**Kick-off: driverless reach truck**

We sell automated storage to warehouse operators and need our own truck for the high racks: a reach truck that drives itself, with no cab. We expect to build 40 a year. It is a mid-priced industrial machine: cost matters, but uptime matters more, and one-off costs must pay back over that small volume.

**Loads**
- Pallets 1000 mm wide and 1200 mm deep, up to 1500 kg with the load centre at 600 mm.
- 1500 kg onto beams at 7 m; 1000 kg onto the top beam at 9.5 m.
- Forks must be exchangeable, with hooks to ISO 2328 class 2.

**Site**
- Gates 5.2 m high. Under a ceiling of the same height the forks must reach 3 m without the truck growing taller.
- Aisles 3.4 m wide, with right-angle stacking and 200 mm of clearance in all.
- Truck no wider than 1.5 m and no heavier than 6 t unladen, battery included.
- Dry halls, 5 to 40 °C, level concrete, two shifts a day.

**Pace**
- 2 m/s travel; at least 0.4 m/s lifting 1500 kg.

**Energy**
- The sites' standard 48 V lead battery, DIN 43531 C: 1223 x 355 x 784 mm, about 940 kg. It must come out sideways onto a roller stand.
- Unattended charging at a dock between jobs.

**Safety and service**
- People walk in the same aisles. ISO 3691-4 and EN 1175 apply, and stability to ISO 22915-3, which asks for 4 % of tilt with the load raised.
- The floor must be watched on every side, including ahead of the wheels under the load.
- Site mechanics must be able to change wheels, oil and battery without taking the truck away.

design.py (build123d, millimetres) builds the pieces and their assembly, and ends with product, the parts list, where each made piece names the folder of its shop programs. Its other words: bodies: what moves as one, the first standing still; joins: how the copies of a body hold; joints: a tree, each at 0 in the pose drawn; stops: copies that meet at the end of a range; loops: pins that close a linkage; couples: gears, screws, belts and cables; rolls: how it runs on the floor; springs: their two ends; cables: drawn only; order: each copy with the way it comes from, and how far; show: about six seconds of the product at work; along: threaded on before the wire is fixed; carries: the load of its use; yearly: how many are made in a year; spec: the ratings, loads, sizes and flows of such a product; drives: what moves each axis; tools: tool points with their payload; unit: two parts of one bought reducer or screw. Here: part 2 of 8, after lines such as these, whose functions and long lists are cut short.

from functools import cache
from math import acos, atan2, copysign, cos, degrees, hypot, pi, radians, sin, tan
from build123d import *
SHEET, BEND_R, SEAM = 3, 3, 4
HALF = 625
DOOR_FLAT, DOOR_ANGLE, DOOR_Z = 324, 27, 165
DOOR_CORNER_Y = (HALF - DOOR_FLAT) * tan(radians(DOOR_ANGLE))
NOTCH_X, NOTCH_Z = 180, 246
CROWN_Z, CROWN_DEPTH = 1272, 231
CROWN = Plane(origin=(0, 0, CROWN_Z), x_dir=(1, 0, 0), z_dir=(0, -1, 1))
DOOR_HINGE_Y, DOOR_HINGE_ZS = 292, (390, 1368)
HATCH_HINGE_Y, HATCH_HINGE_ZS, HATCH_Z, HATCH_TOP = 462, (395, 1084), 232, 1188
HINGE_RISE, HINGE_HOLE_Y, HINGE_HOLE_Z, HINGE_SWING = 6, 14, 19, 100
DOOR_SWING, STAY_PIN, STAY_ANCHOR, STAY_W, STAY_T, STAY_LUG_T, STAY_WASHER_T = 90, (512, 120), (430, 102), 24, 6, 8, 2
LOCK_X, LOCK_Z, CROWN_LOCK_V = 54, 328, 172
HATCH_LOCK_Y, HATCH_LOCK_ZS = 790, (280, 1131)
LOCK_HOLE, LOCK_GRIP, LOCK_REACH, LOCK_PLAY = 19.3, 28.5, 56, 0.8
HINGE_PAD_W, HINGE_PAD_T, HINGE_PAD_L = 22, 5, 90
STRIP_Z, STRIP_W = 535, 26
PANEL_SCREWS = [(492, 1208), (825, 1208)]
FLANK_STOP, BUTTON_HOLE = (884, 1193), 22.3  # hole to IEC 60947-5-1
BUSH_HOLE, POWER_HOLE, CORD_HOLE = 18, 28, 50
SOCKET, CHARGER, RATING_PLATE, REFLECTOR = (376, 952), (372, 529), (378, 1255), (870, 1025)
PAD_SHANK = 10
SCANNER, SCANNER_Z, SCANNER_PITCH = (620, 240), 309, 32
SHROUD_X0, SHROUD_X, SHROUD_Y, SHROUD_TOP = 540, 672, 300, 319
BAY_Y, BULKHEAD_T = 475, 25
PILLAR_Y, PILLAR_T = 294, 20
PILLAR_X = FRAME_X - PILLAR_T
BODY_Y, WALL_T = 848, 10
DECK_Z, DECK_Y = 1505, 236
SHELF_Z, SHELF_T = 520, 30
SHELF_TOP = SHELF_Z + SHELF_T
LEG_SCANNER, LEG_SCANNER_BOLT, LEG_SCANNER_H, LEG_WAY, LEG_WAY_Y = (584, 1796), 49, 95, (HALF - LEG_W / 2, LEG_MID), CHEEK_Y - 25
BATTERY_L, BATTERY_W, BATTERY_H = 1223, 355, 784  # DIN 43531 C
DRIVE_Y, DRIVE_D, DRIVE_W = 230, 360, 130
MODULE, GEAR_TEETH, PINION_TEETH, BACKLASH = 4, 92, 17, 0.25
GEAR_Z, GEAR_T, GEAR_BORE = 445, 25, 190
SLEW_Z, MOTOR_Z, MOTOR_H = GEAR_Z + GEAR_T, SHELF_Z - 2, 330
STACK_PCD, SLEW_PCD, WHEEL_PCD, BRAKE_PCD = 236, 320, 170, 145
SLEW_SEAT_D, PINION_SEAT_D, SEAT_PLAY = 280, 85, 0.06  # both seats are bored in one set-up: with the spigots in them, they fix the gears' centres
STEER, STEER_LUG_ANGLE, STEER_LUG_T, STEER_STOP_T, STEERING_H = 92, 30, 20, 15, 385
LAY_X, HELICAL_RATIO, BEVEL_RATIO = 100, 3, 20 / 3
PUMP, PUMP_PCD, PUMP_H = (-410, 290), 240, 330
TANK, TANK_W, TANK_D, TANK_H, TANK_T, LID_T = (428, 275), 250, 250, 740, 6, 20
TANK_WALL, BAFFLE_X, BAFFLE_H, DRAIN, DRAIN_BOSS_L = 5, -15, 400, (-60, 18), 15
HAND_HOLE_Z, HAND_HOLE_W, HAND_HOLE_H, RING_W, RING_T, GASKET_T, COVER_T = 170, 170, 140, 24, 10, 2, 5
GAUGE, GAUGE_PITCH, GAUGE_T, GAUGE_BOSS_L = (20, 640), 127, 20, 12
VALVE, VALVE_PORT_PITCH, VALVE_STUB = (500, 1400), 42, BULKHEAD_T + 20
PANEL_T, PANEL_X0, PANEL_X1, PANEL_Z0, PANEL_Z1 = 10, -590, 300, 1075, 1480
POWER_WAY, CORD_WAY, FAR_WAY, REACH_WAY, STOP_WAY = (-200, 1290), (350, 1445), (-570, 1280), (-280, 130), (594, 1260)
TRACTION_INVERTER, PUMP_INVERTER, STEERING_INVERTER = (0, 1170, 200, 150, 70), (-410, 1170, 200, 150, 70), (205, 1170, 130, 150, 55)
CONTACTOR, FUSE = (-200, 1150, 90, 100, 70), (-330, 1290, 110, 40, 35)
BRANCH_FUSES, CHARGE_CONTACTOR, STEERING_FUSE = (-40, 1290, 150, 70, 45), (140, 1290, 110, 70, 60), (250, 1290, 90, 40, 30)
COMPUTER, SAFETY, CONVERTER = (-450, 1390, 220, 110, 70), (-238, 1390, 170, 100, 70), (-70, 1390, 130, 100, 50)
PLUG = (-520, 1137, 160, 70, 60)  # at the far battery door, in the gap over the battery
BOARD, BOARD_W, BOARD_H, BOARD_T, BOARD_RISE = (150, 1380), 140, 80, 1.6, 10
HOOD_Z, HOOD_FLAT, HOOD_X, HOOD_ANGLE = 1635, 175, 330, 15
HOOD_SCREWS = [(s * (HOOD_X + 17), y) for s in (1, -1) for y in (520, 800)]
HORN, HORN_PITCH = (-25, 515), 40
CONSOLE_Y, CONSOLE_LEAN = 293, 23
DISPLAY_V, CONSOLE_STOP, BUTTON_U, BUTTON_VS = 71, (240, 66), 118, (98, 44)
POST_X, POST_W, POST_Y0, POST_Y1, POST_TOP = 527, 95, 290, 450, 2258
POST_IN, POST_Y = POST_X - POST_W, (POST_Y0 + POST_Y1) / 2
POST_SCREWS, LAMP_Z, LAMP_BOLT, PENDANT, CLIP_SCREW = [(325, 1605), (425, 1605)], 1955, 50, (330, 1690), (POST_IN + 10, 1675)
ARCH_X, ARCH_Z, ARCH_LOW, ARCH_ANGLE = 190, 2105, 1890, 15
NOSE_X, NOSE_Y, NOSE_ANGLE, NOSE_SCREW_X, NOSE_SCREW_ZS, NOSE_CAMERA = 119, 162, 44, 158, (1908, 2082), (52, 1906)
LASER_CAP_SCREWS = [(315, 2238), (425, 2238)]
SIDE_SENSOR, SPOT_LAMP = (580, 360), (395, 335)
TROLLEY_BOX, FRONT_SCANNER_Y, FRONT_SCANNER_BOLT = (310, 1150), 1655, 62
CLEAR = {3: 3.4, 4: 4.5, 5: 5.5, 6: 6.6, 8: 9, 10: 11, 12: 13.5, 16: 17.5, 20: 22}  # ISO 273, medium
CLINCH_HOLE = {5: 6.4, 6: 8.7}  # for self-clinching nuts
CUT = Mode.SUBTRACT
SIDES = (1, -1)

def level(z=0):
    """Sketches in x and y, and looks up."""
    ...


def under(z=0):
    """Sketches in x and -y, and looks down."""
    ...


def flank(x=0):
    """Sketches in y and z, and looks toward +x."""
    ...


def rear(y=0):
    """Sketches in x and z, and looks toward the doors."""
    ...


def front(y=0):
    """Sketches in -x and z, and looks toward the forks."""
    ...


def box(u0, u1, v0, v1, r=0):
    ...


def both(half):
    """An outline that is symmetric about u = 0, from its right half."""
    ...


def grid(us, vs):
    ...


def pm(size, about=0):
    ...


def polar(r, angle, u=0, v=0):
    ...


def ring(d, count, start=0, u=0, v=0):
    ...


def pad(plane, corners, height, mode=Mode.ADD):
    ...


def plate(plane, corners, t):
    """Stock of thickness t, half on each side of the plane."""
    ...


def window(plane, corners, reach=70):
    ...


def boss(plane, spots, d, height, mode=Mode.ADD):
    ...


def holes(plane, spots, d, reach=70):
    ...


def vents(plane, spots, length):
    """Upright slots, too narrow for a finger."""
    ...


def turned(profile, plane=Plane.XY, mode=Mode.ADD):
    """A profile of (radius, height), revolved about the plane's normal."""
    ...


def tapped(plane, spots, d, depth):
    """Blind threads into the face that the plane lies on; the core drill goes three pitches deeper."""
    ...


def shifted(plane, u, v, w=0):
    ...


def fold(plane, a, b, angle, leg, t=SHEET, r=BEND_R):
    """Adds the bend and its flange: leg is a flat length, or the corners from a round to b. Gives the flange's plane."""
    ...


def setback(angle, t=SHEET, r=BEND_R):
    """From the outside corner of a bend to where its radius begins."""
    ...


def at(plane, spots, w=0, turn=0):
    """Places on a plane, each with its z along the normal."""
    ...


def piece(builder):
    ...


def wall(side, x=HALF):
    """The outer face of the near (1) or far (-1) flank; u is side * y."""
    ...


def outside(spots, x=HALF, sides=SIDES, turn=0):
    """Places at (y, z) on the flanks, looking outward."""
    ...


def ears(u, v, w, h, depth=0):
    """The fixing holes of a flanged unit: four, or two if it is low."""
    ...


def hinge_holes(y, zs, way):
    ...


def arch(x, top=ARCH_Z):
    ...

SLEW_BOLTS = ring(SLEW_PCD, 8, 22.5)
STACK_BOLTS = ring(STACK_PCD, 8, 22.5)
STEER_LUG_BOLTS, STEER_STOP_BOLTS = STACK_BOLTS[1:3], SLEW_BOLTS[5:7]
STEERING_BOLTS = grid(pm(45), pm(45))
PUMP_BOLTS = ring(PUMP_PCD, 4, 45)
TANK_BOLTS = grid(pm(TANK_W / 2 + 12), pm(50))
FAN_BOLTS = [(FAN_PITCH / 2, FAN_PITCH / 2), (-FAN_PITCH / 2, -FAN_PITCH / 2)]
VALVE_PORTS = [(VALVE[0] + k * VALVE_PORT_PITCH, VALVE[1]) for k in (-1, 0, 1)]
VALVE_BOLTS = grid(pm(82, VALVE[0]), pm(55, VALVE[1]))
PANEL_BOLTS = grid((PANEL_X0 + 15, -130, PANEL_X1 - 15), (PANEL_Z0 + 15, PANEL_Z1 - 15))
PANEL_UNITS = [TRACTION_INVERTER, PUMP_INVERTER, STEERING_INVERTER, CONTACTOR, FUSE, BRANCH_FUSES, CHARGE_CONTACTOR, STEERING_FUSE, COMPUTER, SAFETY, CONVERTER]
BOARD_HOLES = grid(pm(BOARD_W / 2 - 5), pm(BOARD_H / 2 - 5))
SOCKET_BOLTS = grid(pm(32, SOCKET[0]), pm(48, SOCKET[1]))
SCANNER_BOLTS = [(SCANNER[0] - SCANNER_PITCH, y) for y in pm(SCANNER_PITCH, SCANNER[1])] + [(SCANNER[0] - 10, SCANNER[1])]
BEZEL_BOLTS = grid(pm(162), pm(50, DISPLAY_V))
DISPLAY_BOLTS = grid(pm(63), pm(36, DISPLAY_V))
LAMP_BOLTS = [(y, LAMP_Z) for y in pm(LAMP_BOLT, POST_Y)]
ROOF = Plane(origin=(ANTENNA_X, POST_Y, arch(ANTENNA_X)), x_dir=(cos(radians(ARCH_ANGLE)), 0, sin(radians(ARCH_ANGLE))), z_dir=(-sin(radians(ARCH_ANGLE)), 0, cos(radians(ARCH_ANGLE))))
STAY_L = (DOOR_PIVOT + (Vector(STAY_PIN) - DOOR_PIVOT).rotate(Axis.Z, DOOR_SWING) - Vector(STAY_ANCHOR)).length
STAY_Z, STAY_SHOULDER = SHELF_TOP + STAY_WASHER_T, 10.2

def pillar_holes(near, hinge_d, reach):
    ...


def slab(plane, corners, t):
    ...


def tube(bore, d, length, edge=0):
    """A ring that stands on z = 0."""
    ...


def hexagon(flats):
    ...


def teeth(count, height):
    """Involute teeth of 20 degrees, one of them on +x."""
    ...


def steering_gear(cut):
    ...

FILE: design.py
def make_steering_gear():
    return steering_gear(True)


PINION_Z, PINION_W, PINION_BORE, KEY_W, KEY_TOP, KEY_R = GEAR_Z - 10, 36, 30, 8, 18.3, 0.5  # keyway to DIN 6885


def make_steering_pinion():
    with BuildPart() as pinion:
        teeth(PINION_TEETH, PINION_W)
        holes(level(), [(0, 0)], PINION_BORE)
        window(level(), box(0, KEY_TOP, -KEY_W / 2, KEY_W / 2, KEY_R))
    return piece(pinion)


def make_steering_motor():
    spigot = (PINION_SEAT_D - SEAT_PLAY) / 2
    with BuildPart() as motor:
        turned([(0, -75), (36, -75), (40.8, -70), (40.8, -6), (spigot, -5), (spigot, 0), (54, 0), (54, 150), (50, 150), (50, 160), (55, 160), (55, STEERING_H - 35, 5), (36, STEERING_H - 35), (36, STEERING_H, 4), (0, STEERING_H)])
        pad(level(), box(-55, 55, -55, 55, 8), 12)
        holes(level(), STEERING_BOLTS, CLEAR[8], 14)
        pad(level(270), box(-20, 20, 40, 75, 4), 40)  # terminal box
        turned([(0, 40), (18.03, 40), (18.03, 0), (25, 0), (25, -20), (18.03, -20), (18.03, -76), (0, -76)], mode=CUT)
    return piece(motor)


STEERING_SHAFT_Z = PINION_Z - SHELF_TOP


def make_steering_shaft():
    shoulder, seat = STEERING_SHAFT_Z + PINION_W, PINION_BORE / 2 - 0.01
    with BuildPart() as shaft:
        turned([(0, 39), (18, 39), (18, -0.1), (24.9, -0.1), (24.9, -19.9), (18, -19.9), (18, shoulder), (seat, shoulder), (seat, STEERING_SHAFT_Z + 0.5), (0, STEERING_SHAFT_Z + 0.5)])
        pad(level(STEERING_SHAFT_Z + 2), box(8, KEY_TOP - 0.4, 0.02 - KEY_W / 2, KEY_W / 2 - 0.02), PINION_W - 4)  # its key
        tapped(under(STEERING_SHAFT_Z + 0.5), [(0, 0)], 10, 22)
    return piece(shaft)


def sector(inner, outer, middle, half_angle, t, bolts, d):
    with BuildPart() as part:
        boss(level(), [(0, 0)], 2 * outer, t)
        pad(level(), [(0, 0), *[polar(2 * outer, middle + k * half_angle) for k in (-1, 0, 1)]], t, Mode.INTERSECT)
        holes(level(), [(0, 0)], 2 * inner)
        holes(level(), bolts, CLEAR[d])
    return piece(part)


def make_steering_lug():  # on the motor's flange, under two of its screws
    return sector(102, 133, 90, STEER_LUG_ANGLE, STEER_LUG_T, STEER_LUG_BOLTS, 10)


def make_steering_stop():  # on the shelf: the lug meets its ends before the motor's cables wind up
    return sector(106, 182, -90, 180 - STEER - STEER_LUG_ANGLE, STEER_STOP_T, STEER_STOP_BOLTS, 12)


def make_slewing_inner():
    with BuildPart() as inner:
        turned([(GEAR_BORE / 2 + 0.1, 0), (133, 0), (133, 15), (142, 25), (133, 35), (133, MOTOR_Z - SLEW_Z), (GEAR_BORE / 2 + 0.1, MOTOR_Z - SLEW_Z)])
        holes(level(), STACK_BOLTS, CLEAR[10])
    return piece(inner)


def make_slewing_outer():
    height, spigot = SHELF_Z - SLEW_Z, (SLEW_SEAT_D - SEAT_PLAY) / 2
    with BuildPart() as outer:
        turned([(133.06, 3), (175, 3), (175, height), (spigot, height), (spigot, height + 4), (spigot - 1, height + 5), (133.06, height + 5), (133.06, 35.02), (142.08, 25), (133.06, 14.98)])
        tapped(level(height), SLEW_BOLTS, 12, 30)
    return piece(outer)


AXLE = Plane(origin=(0, 0, DRIVE_D / 2), x_dir=(0, 1, 0), z_dir=(1, 0, 0))
HELICAL_Z, HUB_X = 385, 25
INPUT_R = LAY_X / (1 + HELICAL_RATIO)


def make_gearbox_housing():
    with BuildPart() as housing:
        turned([(0, 372), (125, 372), (135, 382), (135, GEAR_Z), (GEAR_BORE / 2 - 0.05, GEAR_Z), (GEAR_BORE / 2 - 0.05, 499), (GEAR_BORE / 2 - 1, 500), (0, 500)])
        boss(level(372), [(LAY_X, 0)], 168, 53)
        turned([(0, 42), (50, 42), (55, 72), (112, 72), (112, 142), (106, 148), (60, 148), (55, 165, 5), (0, 165)], AXLE)
        pad(flank(72), [(-100, DRIVE_D / 2 + 30), (100, DRIVE_D / 2 + 30), (65, 372), (-65, 372)], 76)
        turned([(0, 41), (30.03, 41), (30.03, 84), (104, 84), (104, 140), (25.03, 140), (25.03, 158), (0, 158)], AXLE, CUT)
        turned([(0, 262), (18, 262), (18, 290), (12.53, 290), (12.53, HELICAL_Z - 0.1), (77, HELICAL_Z - 0.1), (77, HELICAL_Z + 28.1), (0, HELICAL_Z + 28.1)], shifted(level(), LAY_X, 0), CUT)
        turned([(0, HELICAL_Z - 0.1), (27, HELICAL_Z - 0.1), (27, HELICAL_Z + 28.1), (20.03, HELICAL_Z + 28.1), (20.03, 501), (0, 501)], mode=CUT)
        tapped(level(GEAR_Z), STACK_BOLTS, 10, 22)
    return piece(housing)


def make_gearbox_input():
    with BuildPart() as shaft:
        turned([(0, HELICAL_Z), (INPUT_R - 0.1, HELICAL_Z), (INPUT_R - 0.1, HELICAL_Z + 28), (20, HELICAL_Z + 28), (20, 500), (0, 500)])
        pad(level(465), hexagon(24.1), 36, CUT)
    return piece(shaft)


def make_gearbox_layshaft():
    with BuildPart() as shaft:
        turned([(0, 264), (13, 264), (15, 282), (12.5, 282), (12.5, HELICAL_Z), (LAY_X - INPUT_R, HELICAL_Z), (LAY_X - INPUT_R, HELICAL_Z + 28), (0, HELICAL_Z + 28)])
    return piece(shaft)


def make_gearbox_output():
    with BuildPart() as shaft:
        turned([(0, HUB_X - 14), (44.9, HUB_X - 14), (44.9, HUB_X), (100, HUB_X), (100, 41), (30, 41), (30, 84.1), (40, 84.1), (40, 118), (84, 118), (84, 113.6), (102, 115.6), (102, 139.9), (25, 139.9), (25, 157), (0, 157)])
        holes(level(HUB_X), ring(WHEEL_PCD, 6), 12, 18)
    return piece(shaft)


def make_drive_wheel():
    half, r = DRIVE_W / 2, DRIVE_D / 2
    with BuildPart() as wheel:
        turned([(45, HUB_X), (120, HUB_X), (128, half), (r, half - 4, 8), (r, 4 - half, 8), (128, -half), (120, HUB_X - 15), (45, HUB_X - 15)])
        holes(level(), ring(WHEEL_PCD, 6), CLEAR[12])
    return piece(wheel)


def make_traction_stator():
    with BuildPart() as stator:
        turned([(15.03, 0), (88, 0), (88, -10), (94.9, -10), (94.9, 0), (131, 0), (131, 20), (100, 20), (100, MOTOR_H, 8), (15.03, MOTOR_H), (15.03, MOTOR_H - 25), (61, MOTOR_H - 25), (61, 40), (15.03, 40)])
        for z in range(60, 260, 25):
            turned(box(94, 101, z, z + 10), mode=CUT)  # cooling grooves
        holes(level(), STACK_BOLTS, CLEAR[10], 25)
        pad(level(MOTOR_H - 65), box(-32, 32, 85, 122, 5), 50)  # terminal block
        tapped(level(MOTOR_H), ring(BRAKE_PCD, 3, 30), 8, 16)
    return piece(stator)


def make_traction_rotor():
    with BuildPart() as rotor:
        turned([(0, -17.8), (15, -17.8), (15, 40.1), (25, 40.1), (25, 70), (60, 70), (60, MOTOR_H - 55), (25, MOTOR_H - 55), (25, MOTOR_H - 25.1), (15, MOTOR_H - 25.1), (15, MOTOR_H + 2), (6, MOTOR_H + 2), (6, MOTOR_H + 85), (0, MOTOR_H + 85)])
        pad(level(-50), hexagon(24), 33)
        pad(level(MOTOR_H + 2), hexagon(24), 20)
    return piece(rotor)


BRAKE_H = 66


def make_brake_body():
    with BuildPart() as body:
        turned([(64, 0), (82.5, 0), (82.5, BRAKE_H, 3), (8, BRAKE_H), (8, 24), (20, 24), (20, 18.2), (62, 18.2), (62, 5.8), (20, 5.8), (20, 0)])
        holes(level(), ring(BRAKE_PCD, 3, 30), CLEAR[8])
        tapped(level(BRAKE_H), [(x, 0) for x in pm(36)], 4, 10)
    return piece(body)


def make_brake_disc():
    with BuildPart() as disc:
        boss(level(6), [(0, 0)], 120, 12)
        window(level(), hexagon(24.1))
    return piece(disc)


def make_motor_encoder():
    with BuildPart() as encoder:
        turned([(6.2, 0), (42, 0), (42, 3), (29, 3), (29, 34, 3), (0, 34), (0, 21), (6.2, 21)])
        holes(level(), [(x, 0) for x in pm(36)], CLEAR[4], 5)
    return piece(encoder)


# ---------------------------------------------------------------- oil supply
PUMP_PORT_Y = 22


def make_pump_motor():
    with BuildPart() as motor:
        turned([(0, 0), (135, 0), (135, 16), (105, 16), (105, PUMP_H, 10), (25.1, PUMP_H), (25.1, PUMP_H - 10), (0, PUMP_H - 10)])
        for z in range(50, 260, 25):
            turned(box(99, 106, z, z + 10), mode=CUT)
        holes(level(), PUMP_BOLTS, CLEAR[12], 20)
        pad(level(PUMP_H - 65), box(-40, 40, 90, 127, 5), 50)
        tapped(level(PUMP_H), [(x, 0) for x in pm(62)], 10, 20)
    return piece(motor)


def make_gear_pump():
    with BuildPart() as pump:
        pad(level(), box(-76, 76, -42, 42, 25), 14)
        pad(level(14), box(-45, 45, -55, 55, 20), 106)
        boss(level(-8), [(0, 0)], 50, 8)
        for y, d in ((-PUMP_PORT_Y, 46), (PUMP_PORT_Y, 28)):
            boss(flank(44), [(y, 80)], d, 12)
        holes(level(), [(x, 0) for x in pm(62)], CLEAR[10], 16)
    return piece(pump)


def tank_half():  # 42 l; the lift cylinders draw 25 l of the 38 l filled
    u_tie(-TANK_D / 2, TANK_W / 2, TANK_H, 0, TANK_WALL, TANK_WALL)


def hand_hole(margin=0):
    w, h = HAND_HOLE_W / 2 + margin, HAND_HOLE_H / 2 + margin
    return box(-w, w, -h, h, 20)


COVER_BOLTS = [(i * (HAND_HOLE_W + RING_W) / 2, j * (HAND_HOLE_H + RING_W) / 2) for i, j in grid((-1, 0, 1), (-1, 0, 1)) if i or j]
GAUGE_PORTS = [(GAUGE[0], z) for z in pm(GAUGE_PITCH / 2, GAUGE[1])]
TANK_FACE = shifted(rear(TANK[1] - TANK_D / 2), TANK[0], SHELF_TOP + TANK_T)


def make_tank_shell():
    with BuildPart() as shell:
        tank_half()
    return piece(shell)


def make_tank_back():  # looks at the near door, with all that is read or opened in service
    face = rear(-TANK_D / 2)
    with BuildPart() as back:
        tank_half()
        window(shifted(face, 0, HAND_HOLE_Z), hand_hole(), 2 * TANK_WALL)
        holes(face, [DRAIN], 15, 2 * TANK_WALL)
        holes(face, GAUGE_PORTS, CLEAR[10], 2 * TANK_WALL)
    return piece(back)


def cover_layer(t, bolt_hole, closed=False):
    with BuildPart() as layer:
        pad(level(), hand_hole(RING_W), t)
        if not closed:
            window(level(), hand_hole())
        holes(level(), COVER_BOLTS, bolt_hole)
    return piece(layer)


def make_tank_ring():  # the wall behind it shuts its threads off from the oil
    return cover_layer(RING_T, 6)


def make_tank_gasket():
    return cover_layer(GASKET_T, CLEAR[6])


def make_tank_cover():  # both sides of the baffle are cleaned through it
    return cover_layer(COVER_T, CLEAR[6], closed=True)


def make_gauge_boss():
    return tube(12, 25, GAUGE_BOSS_L)


def make_level_gauge():  # with the forks down, the oil stands between its two marks
    with BuildPart() as gauge:
        pad(level(), box(-18, 18, -GAUGE_PITCH / 2 - 18, GAUGE_PITCH / 2 + 18, 16), GAUGE_T)
        holes(level(), [(0, v) for v in pm(GAUGE_PITCH / 2)], 12.5)
        holes(rear(), [(0, GAUGE_T / 2)], 8, GAUGE_PITCH / 2)
        for v in pm(25):
            pad(level(GAUGE_T - 0.5), box(-12, 12, v - 0.5, v + 0.5), 0.5, CUT)
    return piece(gauge)


def make_gauge_bolt():  # hollow: the oil passes through it
    length = GAUGE_T + GAUGE_BOSS_L - 1
    with BuildPart() as bolt:
        turned([*shank(12, length), (0, 0)])
        pad(level(), hexagon(19), 7)
        boss(level(-length), [(0, 0)], 5, length - 6, CUT)
        holes(rear(), [(0, -GAUGE_T / 2)], 4, 7)
    return piece(bolt)


def make_tank_baffle():  # the returning oil goes round its end, and sheds its air before it is drawn again
    return slab(flank(), box(TANK_WALL + 1 - TANK_D / 2, TANK_D / 2 - 65, 0, BAFFLE_H), SHEET)


def make_drain_boss():
    return tube(16, 30, DRAIN_BOSS_L)


def make_drain_valve():  # opens when its hose is screwed on, which leads the oil out at the door
    with BuildPart() as valve:
        turned([*shank(16, 12), (9, 0), (9, 26), (8, 28), (0, 28)])
        pad(level(), hexagon(22), 6)
        boss(level(-12), [(0, 0)], 9, 26, CUT)
        boss(level(18), [(0, 0)], 12, 10, CUT)
    return piece(valve)


def make_tank_floor():
    with BuildPart() as floor:
        pad(level(), box(-TANK_W / 2 - 22, TANK_W / 2 + 22, -TANK_D / 2 - 8, TANK_D / 2 + 8, 30), TANK_T)
        holes(level(), TANK_BOLTS, CLEAR[8])
    return piece(floor)


FILTER, FILLER, FILLER_D, SUCTION_PORT = (66, -72), (-25, -92), 24, (-88, -70)  # filter and filler stand clear of the deck
FILTER_BOLT, SUCTION_BOLT, SUCTION_D, ELBOW_Z, ELBOW_L = 45, 32, 42, 36, 45  # hose DN32
LID_BOLTS = [(x, FILTER[1]) for x in pm(FILTER_BOLT, FILTER[0])] + [(SUCTION_PORT[0], y) for y in pm(SUCTION_BOLT, SUCTION_PORT[1])]


def make_tank_lid():
    with BuildPart() as lid:
        pad(level(), box(-TANK_W / 2 - 8, TANK_W / 2 + 8, -TANK_D / 2 - 8, TANK_D / 2 + 8, 15), LID_T)
        holes(level(), [FILTER], 62)
        holes(level(), [SUCTION_PORT], 40)
        holes(level(), [FILLER], FILLER_D)
        tapped(level(LID_T), LID_BOLTS, 6, 11)
    return piece(lid)


def make_return_filter():  # its down pipe ends 190 under the lowest level
    with BuildPart() as part:
        turned([(0, -220), (14, -220), (14, 50 - TANK_H - LID_T), (16, 50 - TANK_H - LID_T), (16, -220), (30, -220, 8), (30, 0), (54, 0), (54, 8), (36, 8), (36, 60, 8), (0, 60)])
        holes(level(), [(x, 0) for x in pm(FILTER_BOLT)], CLEAR[6], 10)
    return piece(part)


def make_breather():
    with BuildPart() as cap:
        turned([*shank(FILLER_D, 12), (17, 0), (17, 10), (23, 10), (23, 40, 6), (0, 40)])
    return piece(cap)


def make_suction_pipe():
    with BuildPart() as pipe:
        turned([(0, 40 - TANK_H - LID_T), (19, 40 - TANK_H - LID_T), (19, 0), (24, 0), (24, 62, 10), (0, 62)])
        pad(level(), box(-26, 26, -SUCTION_BOLT - 10, SUCTION_BOLT + 10, 18), 8)
        boss(wall(-1, 0), [(0, ELBOW_Z)], SUCTION_D, ELBOW_L)
        boss(under(ELBOW_Z + 17), [(0, 0)], 34, TANK_H + 100, CUT)
        holes(level(), [(0, y) for y in pm(SUCTION_BOLT)], CLEAR[6], 10)
    return piece(pipe)


def make_valve_bank():
    with BuildPart() as bank:
        pad(level(), box(-95, 95, -68, 68, 6), 10)
        pad(level(10), box(-70, 70, -55, 55, 3), 60)
        boss(level(70), grid((-48, 0, 48), (-26, 26)), 38, 50)  # solenoids
        boss(under(), [(x - VALVE[0], 0) for x, _ in VALVE_PORTS], 22, VALVE_STUB)  # ISO 8434-1 stubs; their nuts stand clear of the bulkhead
        holes(level(), [(x - VALVE[0], z - VALVE[1]) for x, z in VALVE_BOLTS], CLEAR[8], 12)
    return piece(bank)


# ---------------------------------------------------------------- electrics
def make_electrical_plate():
    with BuildPart() as panel:
        pad(rear(), box(PANEL_X0, PANEL_X1, PANEL_Z0, PANEL_Z1, 8), PANEL_T)
        window(rear(), box(POWER_WAY[0] - 55, POWER_WAY[0] + 55, POWER_WAY[1] - 25, POWER_WAY[1] + 25, 12))
        holes(rear(), [FAR_WAY], BUSH_HOLE)
        holes(rear(), PANEL_BOLTS, CLEAR[8])
        holes(rear(), [spot for unit in PANEL_UNITS for spot in ears(*unit)], 6)
        holes(rear(), [(BOARD[0] + u, BOARD[1] + v) for u, v in BOARD_HOLES], 3)
    return piece(panel)


EAR_T, PHASES = 7, (-22, 0, 22)
KEY_INPUT, STEERING_KEY_INPUT = (0, 35), (15, -20)  # through these the inverters charge their DC links
COMPUTER_PORTS = grid((-75, -45, -15, 15, 45, 75), (35, 0, -35))
SAFETY_PORTS = grid((-54, -27, 0, 27, 54), (38, 19, 0, -19)) + grid((-54, -27, 0, 27, 54), [-38])
CONVERTER_PORTS = grid((-30, 0, 30), (-14, -36))


def flanged_unit(unit, studs=(), sockets=(), fins=0):
    """A housing on a foot with fixing holes; studs and sockets stand on its face."""
    w, h, depth = unit[2:]
    with BuildPart() as part:
        pad(level(), box(-w / 2, w / 2, -h / 2, h / 2, 4), EAR_T)
        pad(level(EAR_T), box(17 - w / 2, w / 2 - 17, -h / 2, h / 2, 5), depth - EAR_T)
        for k in range(fins):
            pad(level(depth - 12), box((k - fins / 2) * 12 + 3, (k - fins / 2) * 12 + 9, 0, h / 2), 12, CUT)
        if studs:
            boss(level(depth), studs, 16, 12)
        for u, v in sockets:
            pad(level(depth), box(u - 11, u + 11, v - 7, v + 7, 2), 12)
        holes(level(), ears(0, 0, w, h), CLEAR[6], 10)
    return piece(part)


def make_power_inverter():
    return flanged_unit(TRACTION_INVERTER, [*grid(PHASES, [-55]), *grid(pm(65), (10, 45))], [(-45, 64), (-15, 64), (15, 64), (45, 64), KEY_INPUT])


def make_steering_inverter():
    return flanged_unit(STEERING_INVERTER, [(0, -55), (-30, 10), (-30, 45)], [(15, 55), (15, 30), (15, 5), STEERING_KEY_INPUT])


def make_contactor():
    return flanged_unit(CONTACTOR, [(0, -20), (0, 30)], [(0, 5), (0, -41)])


def make_charge_contactor():
    return flanged_unit(CHARGE_CONTACTOR, [(-22, 0), (22, 0)], [(0, 22)])


BRANCH_STUDS = [(-42, 0), (-14, 17), (14, 17), (42, 0), (0, -17)]  # feed, converter, service socket, charging, key


def make_branch_fuses():
    return flanged_unit(BRANCH_FUSES, BRANCH_STUDS)


def make_fuse():
    return flanged_unit(FUSE, [(-25, 0), (25, 0)])


def make_steering_fuse():
    return flanged_unit(STEERING_FUSE, [(u, 0) for u in pm(15)])


def make_computer():
    return flanged_unit(COMPUTER, sockets=COMPUTER_PORTS)


def make_safety_controller():
    return flanged_unit(SAFETY, sockets=SAFETY_PORTS)


def make_converter():
    return flanged_unit(CONVERTER, sockets=CONVERTER_PORTS, fins=7)


def make_battery_plug():
    end = PLUG[2] / 2 - 17
    with BuildPart() as plug:
        add(flanged_unit(PLUG, [(u, 0) for u in pm(20)]))
        pad(level(30), box(end - 6, end + 34, -35, 35, 8), 16)  # pull handle
        pad(level(30), box(end, end + 25, -27, 27, 4), 16, CUT)
    return piece(plug)


def make_output_board():
    with BuildPart() as board:
        pad(level(), box(-BOARD_W / 2, BOARD_W / 2, -BOARD_H / 2, BOARD_H / 2), BOARD_T)
        holes(level(), BOARD_HOLES, 3.2)
    return piece(board)


def make_standoff():
    with BuildPart() as standoff:
        pad(level(), hexagon(5.5), BOARD_RISE)
        boss(level(-5), [(0, 0)], 3, 5)
        boss(level(BOARD_RISE - 7), [(0, 0)], 3, 7, CUT)
    return piece(standoff)


def rubber_bush(hole, length):
    r, bore = hole / 2 + 0.2, hole / 2 - 3
    with BuildPart() as bush:
        turned([(bore, 2), (r + 2, 2, 1), (r + 2, 0), (r, 0), (r, 1 - length), (r - 1, -length), (bore, -length)])
    return piece(bush)


def make_cable_bush():
    return rubber_bush(BUSH_HOLE, 10)


def make_power_bush():
    return rubber_bush(POWER_HOLE, BULKHEAD_T)


def make_cord_bush():
    return rubber_bush(CORD_HOLE, BULKHEAD_T)


def make_fan():
    with BuildPart() as fan:
        pad(level(), box(-60, 60, -60, 60, 6), 38)
        turned(box(24, 57, 0, 38), mode=CUT)
        for angle in range(0, 180, 45):
            plate(Plane(origin=(0, 0, 0), x_dir=(*polar(1, angle), 0), z_dir=(*polar(1, angle - 90), 0)), box(-58, 58, 4, 34), 2)
        for r in (31, 39, 47):
            turned(box(r, r + 2, 33, 38))  # finger guard
        holes(level(), FAN_BOLTS, CLEAR[4])
    return piece(fan)


CELL_TOP = BATTERY_H - 70


def make_battery_tray():
    with BuildPart() as tray:
        pad(level(), box(-BATTERY_L / 2, BATTERY_L / 2, -BATTERY_W / 2, BATTERY_W / 2, 14), BATTERY_H)  # its round corners lead it into the bay
        pad(level(8), box(8 - BATTERY_L / 2, BATTERY_L / 2 - 8, 6 - BATTERY_W / 2, BATTERY_W / 2 - 6), BATTERY_H, CUT)
        holes(flank(), [(y, BATTERY_H - 32) for y in pm(110)], 30, BATTERY_L)  # lifting eyes
    return piece(tray)


def make_battery_cells():
    columns, rows = [(k - 5.5) * 100 for k in range(12)], pm(85)
    with BuildPart() as cells:
        pad(level(8), box(8 - BATTERY_L / 2, BATTERY_L / 2 - 8, 6 - BATTERY_W / 2, BATTERY_W / 2 - 6), CELL_TOP - 8)
        boss(level(CELL_TOP), grid(columns, rows), 36, 18)  # vent caps
        for y in rows:
            for k, x in enumerate(columns[:-1]):
                pad(level(CELL_TOP), box(x - 14, x + 114, y + 55 * (-1) ** k - 14, y + 55 * (-1) ** k + 14, 13), 22)  # cell links
    return piece(cells)


# ---------------------------------------------------------------- doors and panels
def handed(side):
    if side < 0:
        mirror(about=Plane.YZ, mode=Mode.REPLACE)


def door(side):
    turn = 90 - DOOR_ANGLE
    flat, height = DOOR_FLAT - setback(DOOR_ANGLE), CROWN_Z - DOOR_Z
    along = lambda x: (x - DOOR_FLAT) / cos(radians(DOOR_ANGLE)) - setback(DOOR_ANGLE)
    run, cut_out = along(HALF) - setback(turn), along(SHROUD_X0) - 2 * SEAM
    rise, low = run * sin(radians(DOOR_ANGLE)), CROWN_Z - SHROUD_TOP - 10
    y0 = DOOR_CORNER_Y + setback(turn)
    depth, top = DOOR_HINGE_Y - SEAM / 2 - y0, rise - CROWN_DEPTH
    with BuildPart() as skin:
        pad(rear(SHEET), [(SEAM / 2, NOTCH_Z), (NOTCH_X, NOTCH_Z), (flat - 14, DOOR_Z), (flat, DOOR_Z), (flat, CROWN_Z), (SEAM / 2, CROWN_Z)], SHEET)
        slant = fold(rear(SHEET), (flat, DOOR_Z), (flat, CROWN_Z), -DOOR_ANGLE, [(height, cut_out), (low, cut_out, 3), (low, run), (-rise, run)])
        fold(slant, (low, run), (-rise, run), -turn, [(low + rise, depth), (top, depth), (top, CROWN_DEPTH - y0), (rise - y0 - 8, 8)])
        holes(flank(HALF), hinge_holes(DOOR_HINGE_Y, DOOR_HINGE_ZS, -1), CLEAR[5], 5)
        if side > 0:
            holes(rear(), [(LOCK_X, LOCK_Z)], LOCK_HOLE, 5)
        handed(side)
    return piece(skin)


def make_near_door():
    return door(1)


def make_far_door():
    return door(-1)


def door_crown(side):
    slope = 2 ** 0.5
    with BuildPart() as crown:
        pad(level(), [(SEAM / 2, 0), (DOOR_FLAT, 0), (HALF, DOOR_CORNER_Y * slope), (HALF, CROWN_DEPTH * slope), (SEAM / 2, CROWN_DEPTH * slope)], SHEET)
        if side > 0:
            holes(level(), [(LOCK_X, CROWN_LOCK_V)], LOCK_HOLE)
        handed(side)
    return piece(crown)

def make_near_crown():
    return door_crown(1)


def make_far_crown():
    return door_crown(-1)


def make_door_buffer():
    with BuildPart() as foot:
        turned([(0, 0), (10, 0), (8.2, -6), (0, -6)])
    return piece(foot)


def make_stay_lug():
    (x, y), skin = STAY_PIN, lambda u: (u - DOOR_FLAT) * tan(radians(DOOR_ANGLE)) + SHEET / cos(radians(DOOR_ANGLE))
    with BuildPart() as lug:
        plate(level(), [(x - 22, skin(x - 22)), (x + 48, skin(x + 48)), (x + 48, y + 14, 3), (x - 22, y + 14, 12)], STAY_LUG_T)
        holes(level(), [STAY_PIN], 8)
    return piece(lug)


def make_door_stay():
    """Turns on the door and slides on the shelf's pin. Its slot ends the door's swing, 10 degrees before the hinges' noses meet"""
    start, slot_w = 70, 10.5
    end = STAY_L - (slot_w - 10) / 2
    with BuildPart() as stay:
        pad(level(), box(-STAY_W / 2, STAY_L + 16, -STAY_W / 2, STAY_W / 2, 10), STAY_T)
        holes(level(), [(0, 0)], 10.2)
        with BuildSketch():
            with Locations(((start + end) / 2, 0)):
                SlotCenterToCenter(end - start, slot_w)
        extrude(amount=STAY_T, mode=CUT)
    return piece(stay)


def make_stay_screw():  # ISO 7379, 10 x 10: its shoulder runs 0.2 over, which leaves the stay free between two washers
    with BuildPart() as screw:
        turned([*shank(8, 13), (5, 0), (5, STAY_SHOULDER), (8, STAY_SHOULDER), (8, 16.4), (7.4, 17), (0, 17)])
        pad(level(12.8), hexagon(5), 5, CUT)
    return piece(screw)


def make_stay_washer():
    return tube(10.5, 20, STAY_WASHER_T)


def hinge_backing(zs):  # takes the hinges' threads, and spreads the load of their stops
    with BuildPart() as part:
        plate(flank(), box(-HINGE_PAD_W / 2, HINGE_PAD_W / 2, min(zs) - HINGE_PAD_L / 2, max(zs) + HINGE_PAD_L / 2, 2), HINGE_PAD_T)
        holes(flank(), hinge_holes(0, zs, 0), 5)
    return piece(part)


def make_hinge_strip():
    return hinge_backing(DOOR_HINGE_ZS)


def make_hinge_pad():
    return hinge_backing([0])


def make_lap_strip():
    return slab(front(), box(-15, 30, SHELF_TOP + 20, CROWN_Z - 20, 3), SHEET)


def side_panel(near):
    with BuildPart() as panel:
        plate(flank(), box(DOOR_HINGE_Y + SEAM / 2, HATCH_HINGE_Y - SEAM / 2, HATCH_Z, DECK_Z - 2), SHEET)
        pillar_holes(near, CLEAR[5], 5)
    return piece(panel)


def make_near_side_panel():
    return side_panel(True)


def make_far_side_panel():
    return side_panel(False)


def make_battery_door():
    with BuildPart() as hatch:
        plate(flank(), box(HATCH_HINGE_Y + SEAM / 2, BODY_Y - 2, HATCH_Z, HATCH_TOP, 2), SHEET)
        holes(flank(), hinge_holes(HATCH_HINGE_Y, HATCH_HINGE_ZS, 1), CLEAR[5])
        holes(flank(), [(HATCH_LOCK_Y, z) for z in HATCH_LOCK_ZS], LOCK_HOLE)
    return piece(hatch)


def upper_panel(side):
    y0, y1, z0, top = HATCH_HINGE_Y + SEAM / 2, BODY_Y + 2, HATCH_TOP + SEAM, DECK_Z + 1
    ear = [(y1, z0, 2), (y1, 953, 4), (897, 953, 10), (919, 1088, 20), (919, 1262, 20), (y1, 1320, 10)]
    with BuildPart() as panel:
        pad(flank(), [(y0, z0), *ear, (y1, top), (y0, top)], SHEET)
        fold(flank(), (y1, top), (y0, top), -30, [(y1 - y0, 14), (0, 188, 2)])
        holes(flank(), PANEL_SCREWS, CLEAR[6], 5)
        holes(flank(), [FLANK_STOP], BUTTON_HOLE, 5)
        handed(side)
    return piece(panel)


def make_near_upper_panel():
    return upper_panel(1)


def make_far_upper_panel():
    return upper_panel(-1)


def make_rating_plate():
    return slab(level(), box(-62, 62, -67, 67, 3), 1)


def make_reflector():
    return slab(level(), box(-16, 16, -60, 60, 3), 2)


def rub_strip(y0, y1):
    with BuildPart() as strip:
        plate(flank(), box(y0, y1, -STRIP_W / 2, STRIP_W / 2, 10), SHEET)
    return piece(strip)


def make_door_strip():
    return rub_strip(182, DOOR_HINGE_Y - 6)


def make_hatch_strip():
    return rub_strip(HATCH_HINGE_Y + 6, BODY_Y - 4)


SHROUD_ANGLE, SHROUD_TAIL = 21, 118
SHROUD_START = (SHROUD_X0, (SHROUD_X0 - DOOR_FLAT) * tan(radians(DOOR_ANGLE)))
SHROUD_CORNER_Y = (SHROUD_X - DOOR_FLAT) * tan(radians(DOOR_ANGLE))


def scanner_shroud(side):
    """Its corner is cut away over the scanner's status lamps."""
    turn, notch_y, notch_z, notch_run = 90 - DOOR_ANGLE, 255, 205, 38
    y0, y1 = SHROUD_CORNER_Y + setback(turn), SHROUD_Y - setback(SHROUD_ANGLE)
    run = (SHROUD_X - SHROUD_X0) / cos(radians(DOOR_ANGLE)) - setback(turn)
    high, low = SHROUD_TOP - notch_z, DOOR_Z - notch_z
    with BuildPart() as shroud:
        pad(flank(SHROUD_X - SHEET), [(y0, SHROUD_TOP), (y0, notch_z), (notch_y, notch_z, 4), (notch_y, DOOR_Z), (y1, DOOR_Z), (y1, SHROUD_TOP)], SHEET)
        fold(flank(SHROUD_X - SHEET), (y0, SHROUD_TOP), (y0, notch_z), -turn, [(high, run), (low, run), (low, notch_run), (0, notch_run, 4)])
        fold(flank(SHROUD_X - SHEET), (y1, DOOR_Z), (y1, SHROUD_TOP), -SHROUD_ANGLE, SHROUD_TAIL)
        handed(side)
    return piece(shroud)


def make_near_shroud():
    return scanner_shroud(1)


def make_far_shroud():
    return scanner_shroud(-1)


def make_shroud_lid():
    tail = polar(SHROUD_TAIL, 90 + SHROUD_ANGLE, SHROUD_X, SHROUD_Y)
    with BuildPart() as lid:
        plate(level(), [SHROUD_START, (SHROUD_X, SHROUD_CORNER_Y, 6), (SHROUD_X, SHROUD_Y, 6), tail, (HALF + 1, tail[1]), (HALF + 1, PILLAR_Y - 2, 1), (SHROUD_X0 + 25, PILLAR_Y - 2, 10)], SHEET)
        holes(level(), SCANNER_BOLTS, CLEAR[6])
    return piece(lid)


def make_hinge_fixed():
    root = polar(3, HINGE_SWING - 180)
    tip = polar(13, HINGE_SWING - 90, *root)
    with BuildPart() as leaf:
        pad(level(-30), [(-HINGE_RISE, 3), (SHEET - HINGE_RISE, 3), (SHEET - HINGE_RISE, 22), (-HINGE_RISE, 22)], 60)
        boss(level(-30), [(0, 0)], 11, 60)
        pad(level(-11), [(-3, 8), (-3, 0), root, tip, (tip[0], 5)], 22)  # the nose that ends its swing
        turned(box(2.5, 5.9, -14.1, 14.1), mode=CUT)
        holes(flank(), [(HINGE_HOLE_Y, z) for z in pm(HINGE_HOLE_Z)], CLEAR[5], 8)
    return piece(leaf)


def make_hinge_moving():
    with BuildPart() as leaf:
        pad(level(-30), box(-HINGE_RISE, SHEET - HINGE_RISE, -22, -6), 60)
        pad(level(-14), box(-HINGE_RISE, SHEET - HINGE_RISE, -8, -2), 28)
        boss(level(-14), [(0, 0)], 11, 28)
        holes(level(), [(0, 0)], 5.1)
        holes(flank(), [(-HINGE_HOLE_Y, z) for z in pm(HINGE_HOLE_Z)], CLEAR[5], 8)
    return piece(leaf)


def hinges(side, y, zs, way):
    """way: 1 if the fixed leaf lies toward +y."""
    turn = {(1, 1): Rot(0, 0, 0), (1, -1): Rot(180, 0, 0), (-1, 1): Rot(0, 180, 0), (-1, -1): Rot(0, 0, 180)}[side, way]
    return [Pos(side * (HALF + HINGE_RISE), y, z) * turn for z in zs]


def make_lock_barrel():
    with BuildPart() as barrel:
        turned([(5.05, -LOCK_GRIP + 0.1), (9.5, -LOCK_GRIP + 0.1), (9.5, 0), (14, 0), (14, 2), (11, 4), (7.05, 4), (7.05, -4), (5.05, -4)])
    return piece(barrel)


def make_lock_core():
    with BuildPart() as core:
        turned([(0, -LOCK_GRIP), (5, -LOCK_GRIP), (5, -3.9), (7, -3.9), (7, 4), (0, 4)])
        pad(level(-LOCK_GRIP - 4), box(-3, 3, -3, 3), 4)
        pad(level(1), box(-1, 1, -5, 5), 3, CUT)
    return piece(core)


def make_lock_tongue():
    with BuildPart() as tongue:
        pad(level(-LOCK_GRIP - 4), box(-9, LOCK_REACH, -9, 9, 8), 4)
        for s in SIDES:  # ramps, which draw the door onto its buffers
            pad(flank(10), [(s * 2, -LOCK_GRIP), (s * 9, -LOCK_GRIP), (s * 9, -LOCK_GRIP - 1.8)], LOCK_REACH, CUT)
        window(level(), box(-3, 3, -3, 3))
    return piece(tongue)


@cache
def panel_nut(d):
    with BuildPart() as part:
        pad(level(-5), hexagon(d + 5), 5)
        holes(level(), [(0, 0)], d)
    return piece(part)


NEAR_DOOR_LOCKS = at(rear(), [(LOCK_X, LOCK_Z)], 0, 180) + at(CROWN, [(LOCK_X, CROWN_LOCK_V)], SHEET, 180)
HATCH_LOCKS = {s: outside([(HATCH_LOCK_Y, z) for z in HATCH_LOCK_ZS], sides=[s], turn=90 - 90 * s) for s in SIDES}


# ---------------------------------------------------------------- console
def console_y(z):
    return CONSOLE_Y + (z - DECK_Z) * tan(radians(CONSOLE_LEAN))


SHOULDER_Z = HOOD_Z - (HOOD_X - HOOD_FLAT) * tan(radians(HOOD_ANGLE))


def make_hood():
    turn, y0, y1 = 90 - HOOD_ANGLE, console_y(HOOD_Z), BODY_Y - SHEET
    flat = HOOD_FLAT - setback(HOOD_ANGLE)
    run = (HOOD_X - HOOD_FLAT) / cos(radians(HOOD_ANGLE)) - setback(HOOD_ANGLE) - setback(turn)
    drop = SHOULDER_Z - DECK_Z - setback(turn) - setback(90)
    shoulder_l, foot_l = y1 - console_y(SHOULDER_Z + 1.3), y1 - console_y(DECK_Z + setback(90))
    with BuildPart() as hood:
        pad(level(HOOD_Z - SHEET), box(0, flat, y0, y1), SHEET)
        shoulder = fold(level(HOOD_Z - SHEET), (flat, y0), (flat, y1), -HOOD_ANGLE, [(shoulder_l, run), (0, run)])
        side = fold(shoulder, (shoulder_l, run), (0, run), -turn, [(foot_l, drop), (0, drop)])
        fold(side, (foot_l, drop), (0, drop), 90, 24)
        mirror(about=Plane.YZ)
        holes(level(DECK_Z), HOOD_SCREWS, CLEAR[6], 5)
        holes(level(HOOD_Z), [(x, HORN[1]) for x in pm(HORN_PITCH / 2, HORN[0])], CLEAR[5], 5)
    return piece(hood)


def make_horn():
    with BuildPart() as horn:
        turned([(0, 0), (42, 0), (42, -40, 6), (22, -40), (8, -28), (0, -28)])
        boss(under(), [(x, 0) for x in pm(HORN_PITCH / 2)], 5, 10, CUT)
    return piece(horn)


def make_console():
    v = lambda z: (z - DECK_Z) / cos(radians(CONSOLE_LEAN))
    with BuildPart() as console:
        pad(level(), both([(HOOD_X, 0), (HOOD_X, v(SHOULDER_Z), 6), (HOOD_FLAT, v(HOOD_Z), 6)]), SHEET)
        window(level(), box(-148, 148, DISPLAY_V - 52, DISPLAY_V + 52, 6))
        holes(level(), [CONSOLE_STOP], BUTTON_HOLE)
        holes(level(), BEZEL_BOLTS, CLINCH_HOLE[5])
    return piece(console)


def make_hood_end():
    with BuildPart() as end:
        pad(rear(), both([(HOOD_X, DECK_Z), (HOOD_X, SHOULDER_Z, 6), (HOOD_FLAT, HOOD_Z, 6)]), SHEET)
        vents(rear(), grid(range(-240, 241, 20), [DECK_Z + 55]), 70)
    return piece(end)


BUTTONS, KEY_SWITCH = [(-BUTTON_U, v) for v in BUTTON_VS], (BUTTON_U - 8, BUTTON_VS[1])


def make_bezel():
    with BuildPart() as bezel:
        pad(level(), box(-172, 172, DISPLAY_V - 61, DISPLAY_V + 61, 6), SHEET)
        window(level(), box(-55, 55, DISPLAY_V - 42, DISPLAY_V + 42, 2))
        holes(level(), [*BUTTONS, KEY_SWITCH], BUTTON_HOLE)
        holes(level(), BEZEL_BOLTS, CLEAR[5])
        holes(level(), DISPLAY_BOLTS, CLEAR[4])
    return piece(bezel)


def make_display():
    with BuildPart() as display:
        pad(level(), box(-70, 70, -52, 52, 5), 10)
        pad(level(-34), box(-54, 54, -41, 41, 3), 34)
        pad(level(8), box(-50, 50, -28, 34), 2, CUT)
        boss(level(), [(u, v - DISPLAY_V) for u, v in DISPLAY_BOLTS], 4, 7, CUT)
    return piece(display)


def make_display_glass():
    return slab(level(8), box(-50, 50, -28, 34), 1.5)


def panel_device(profile):
    """What stands on a panel, with its M22 neck behind it."""
    with BuildPart() as device:
        turned([(0, -16), (11, -16), (11, 0), *profile])
    return piece(device)


def make_stop_collar():
    return panel_device([(33, 0), (33, 4), (26, 12), (15, 12), (15, 20), (0, 20)])


def make_stop_head():
    with BuildPart() as head:
        turned([(0, 20), (11, 20), (11, 27), (21, 27, 2), (21, 46, 10), (0, 46)])
    return piece(head)


def make_contact_block():
    return slab(level(-46), box(-15, 15, -19, 19, 2), 30)


def make_push_button():
    return panel_device([(15, 0), (15, 9, 2), (12, 9), (12, 12, 2), (0, 12)])


def make_key_switch():
    with BuildPart() as switch:
        turned([(0, -16), (11, -16), (11, 0), (15, 0), (15, 12, 2), (0, 12)])
        plate(flank(), [(-4, 12), (4, 12), (4, 18), (11, 22, 3), (11, 40, 6), (-11, 40, 6), (-11, 22, 3), (-4, 18)], 3)
    return piece(switch)


def make_lamp_base():
    with BuildPart() as base:
        turned([(0, -16), (11, -16), (11, 0), (38, 0), (38, 16, 2), (0, 16)])
        pad(level(), box(-LAMP_BOLT - 9, LAMP_BOLT + 9, -10, 10, 8), 4)
        holes(level(), [(u, 0) for u in pm(LAMP_BOLT)], CLEAR[5], 5)
    return piece(base)


def make_lamp_lens():
    with BuildPart() as lens:
        turned([(0, 16), (35, 16), (33, 52, 20), (0, 52)])
    return piece(lens)


def make_antenna():
    with BuildPart() as antenna:
        turned([(0, -16), (11, -16), (11, 0), (15, 0), (15, 8), (6, 12), (5, 58), (0, 58)])
        pad(level(58), box(-12, 100, -14, 14, 10), 7)
    return piece(antenna)


def make_pendant():
    with BuildPart() as pendant:
        pad(level(), [(-30, -58, 8), (30, -58, 8), (30, 58, 8), (-30, 58, 8)], 42)
        boss(level(42), grid((-13, 13), (-30, 0, 30)), 16, 4)
        boss(level(), [(0, v) for v in pm(35)], 5, 12, CUT)
    return piece(pendant)


SENSOR_H, GUARD_FACE = 66, HALF - SHEET - SIDE_SENSOR[0]
GUARD_SCREWS = [(y, SENSOR_H / 2 - 3) for y in pm(50)]


def make_side_sensor():
    with BuildPart() as sensor:
        pad(level(), box(-36, 36, -80, 80, 6), SENSOR_H)
        boss(flank(36), [(0, SENSOR_H / 2)], 40, 4)
        boss(flank(36), GUARD_SCREWS, 10, GUARD_FACE - 36)
        boss(flank(GUARD_FACE - 8), GUARD_SCREWS, 4, 8, CUT)
        for plane in (rear(-80), front(80)):
            boss(plane, [(0, SENSOR_H / 2)], 34, 6)
        holes(level(), [(0, y) for y in pm(50)], CLEAR[5])
    return piece(sensor)


def make_sensor_guard():
    edge = HALF - SIDE_SENSOR[0] - setback(90)
    with BuildPart() as guard:
        pad(level(SENSOR_H), box(-40, edge, -92, 92), SHEET)
        fold(level(SENSOR_H), (edge, -92), (edge, 92), -90, SENSOR_H - 4)
        holes(flank(edge + 4), [(0, SENSOR_H / 2 - 3)], 42, 4)
        holes(flank(edge + 4), GUARD_SCREWS, CLEAR[4], 4)
        holes(level(SENSOR_H), [(0, y) for y in pm(50)], CLEAR[5], 5)
    return piece(guard)


def make_spot_lamp():
    with BuildPart() as lamp:
        pad(level(), box(-14, 14, -54, 54, 6), 5)
        pad(rear(32), box(-33, 33, 5, 92, 6), 64)
        boss(rear(-32), [(0, 56)], 46, 4)
        holes(level(), [(0, y) for y in pm(45)], CLEAR[5], 6)
    return piece(lamp)


def make_scanner_body():
    with BuildPart() as body:
        pad(level(-138), box(-46, 42, -46, 46, 18), 138)
        turned([(0, -138), (42, -138), (42, -165, 3), (0, -165)])
        boss(under(-138), grid(pm(34, -2), pm(36)), 9, 6)  # the heads of its own screws
        tapped(level(), [(x - SCANNER[0], y - SCANNER[1]) for x, y in SCANNER_BOLTS], 6, 12)
    return piece(body)


def make_scanner_window():
    with BuildPart() as glass:
        turned([(0, -165), (38, -165), (50, -200), (50, -214, 4), (0, -214)])
    return piece(glass)


def make_leg_scanner():  # watches the floor ahead of its load wheel wherever the mast stands
    with BuildPart() as scanner:
        pad(level(), box(-LEG_SCANNER_BOLT - 7, LEG_SCANNER_BOLT + 7, -10, 10, 5), 6)
        pad(level(), box(-40, 40, -40, 40, 12), 50)
        turned([(0, 50), (28, 50), (36, 85), (36, LEG_SCANNER_H, 3), (0, LEG_SCANNER_H)])
        pad(level(50), box(-14, 14, -40, -20, 3), LEG_SCANNER_H - 50)
        holes(level(), [(x, 0) for x in pm(LEG_SCANNER_BOLT)], CLEAR[6], 8)
    return piece(scanner)


def make_front_scanner():  # watches the floor between the legs
    with BuildPart() as scanner:
        pad(level(), box(-FRONT_SCANNER_BOLT - 9, FRONT_SCANNER_BOLT + 9, -15, 15, 5), 6)
        pad(level(), box(-53, 53, -50, 50, 18), 44)
        turned([(0, 44), (34, 44), (43, 72), (43, 80, 3), (0, 80)])
        holes(level(), [(x, 0) for x in pm(FRONT_SCANNER_BOLT)], CLEAR[6], 8)
    return piece(scanner)


def make_service_socket():
    with BuildPart() as socket:
        pad(level(), box(-46, 46, -60, 60, 5), 3)
        turned([(0, -45), (30, -45), (30, 0), (34, 0), (34, 7), (25, 7), (25, -10), (0, -10)])
        holes(level(), [(y - SOCKET[0], z - SOCKET[1]) for y, z in SOCKET_BOLTS], CLEAR[5], 5)
    return piece(socket)


def make_charging_block():
    with BuildPart() as block:
        pad(level(), box(-59, 59, -71, 71, 4), 20)
        boss(under(), [(0, v) for v in pm(48)], 25, HALF - PILLAR_X + 3)  # sleeves, which insulate each pole through panel and pillar
        for v in pm(48):
            pad(level(14), box(-38, 38, v - 16, v + 16), 6, CUT)
        holes(level(), [(0, v) for v in pm(48)], 12)
        holes(level(), [(u, 0) for u in pm(48)], CLEAR[5])
        boss(level(10), [(u, 0) for u in pm(48)], 11, 10, CUT)
    return piece(block)


def make_charging_pad():  # its lead comes crimped in its shank, deep inside the sleeve, so no live metal lies bare behind the wall
    with BuildPart() as contact:
        pad(level(14), box(-38, 38, -16, 16), 8)
        boss(level(-PAD_SHANK), [(0, 0)], 12, PAD_SHANK + 14)
    return piece(contact)


# ---------------------------------------------------------------- posts and bridge
def post(side):
    y0, y1, leg = POST_Y0 + setback(90), POST_Y1 - setback(90), POST_W - setback(90)
    top, step = (POST_TOP, 0) if side > 0 else (arch(POST_X), arch(POST_IN) - arch(POST_X))
    web, height = flank(POST_X - SHEET), top - DECK_Z
    with BuildPart() as part:
        pad(web, box(y0, y1, DECK_Z, top), SHEET)
        fold(web, (y1, DECK_Z), (y1, top), -90, [(height, leg), (-step, leg)])
        fold(web, (y0, top), (y0, DECK_Z), -90, [(height + step, leg), (0, leg)])
        holes(web, POST_SCREWS, CLEAR[8], 5)
        holes(web, [(POST_Y, LAMP_Z)], BUTTON_HOLE, 5)
        holes(web, LAMP_BOLTS, CLINCH_HOLE[5], 5)
        if side > 0:
            holes(web, LASER_CAP_SCREWS, CLINCH_HOLE[6], 5)
        else:
            holes(web, [(PENDANT[0], z) for z in pm(35, PENDANT[1])], CLEAR[5], 5)
            holes(web, [PENDANT], 14, 5)
            holes(rear(POST_Y0), [CLIP_SCREW], CLINCH_HOLE[5], 5)
        handed(side)
    return piece(part)


def make_tall_post():
    return post(1)


def make_short_post():
    return post(-1)


def make_post_cover():
    return slab(flank(), box(POST_Y0 + SHEET, POST_Y1 - SHEET, arch(POST_IN) + 6, POST_TOP), SHEET)


def bridge_plate(nose):
    with BuildPart() as part:
        plate(rear(), both([(ARCH_X, ARCH_LOW), (POST_IN, arch(POST_IN, ARCH_LOW)), (POST_IN, arch(POST_IN)), (ARCH_X, ARCH_Z, BEND_R)]), SHEET)
        for s in SIDES:
            window(rear(), [(s * x, arch(x, z), 12) for x, z in ((203, 1942), (420, 1942), (420, 2052), (203, 2052))])
        if nose:
            holes(rear(), grid(pm(NOSE_SCREW_X), NOSE_SCREW_ZS), CLINCH_HOLE[6])
            holes(rear(), [(0, ARCH_LOW + 30)], BUSH_HOLE)
    return piece(part)


def make_bridge_back():
    return bridge_plate(True)


def make_bridge_front():
    return bridge_plate(False)


def arched_strip(z, y0, y1, far_x, near_x):
    ease = BEND_R * tan(radians(ARCH_ANGLE / 2))
    flat, run = ARCH_X - ease, lambda x: (x - ARCH_X) / cos(radians(ARCH_ANGLE)) - ease
    pad(level(z), box(-flat, flat, y0, y1), SHEET)
    fold(level(z), (flat, y0), (flat, y1), -ARCH_ANGLE, run(near_x))
    fold(level(z), (-flat, y1), (-flat, y0), -ARCH_ANGLE, run(far_x))


def make_bridge_roof():
    with BuildPart() as roof:
        arched_strip(ARCH_Z, POST_Y0, POST_Y1, POST_X, POST_IN - 1)
        holes(ROOF, [(0, 0)], BUTTON_HOLE, 5)
    return piece(roof)


def make_bridge_floor():
    with BuildPart() as floor:
        arched_strip(ARCH_LOW, POST_Y0 + SHEET, POST_Y1 - SHEET, POST_IN - 1, POST_IN - 1)
    return piece(floor)


NOSE_TOP = ARCH_Z + SHEET
NOSE_TIP_Z = NOSE_TOP - NOSE_Y * tan(radians(NOSE_ANGLE))
CHIN_ANGLE = 68


def make_nose_cover():
    y0 = NOSE_Y + setback(NOSE_ANGLE)
    run = NOSE_Y / cos(radians(NOSE_ANGLE)) - setback(NOSE_ANGLE) - setback(CHIN_ANGLE)
    with BuildPart() as cover:
        pad(level(ARCH_Z), box(-NOSE_X, NOSE_X, y0, POST_Y0 - 1), SHEET)
        slope = fold(level(ARCH_Z), (-NOSE_X, y0), (NOSE_X, y0), -NOSE_ANGLE, run)
        fold(slope, (2 * NOSE_X, run), (0, run), -CHIN_ANGLE, 20)
    return piece(cover)
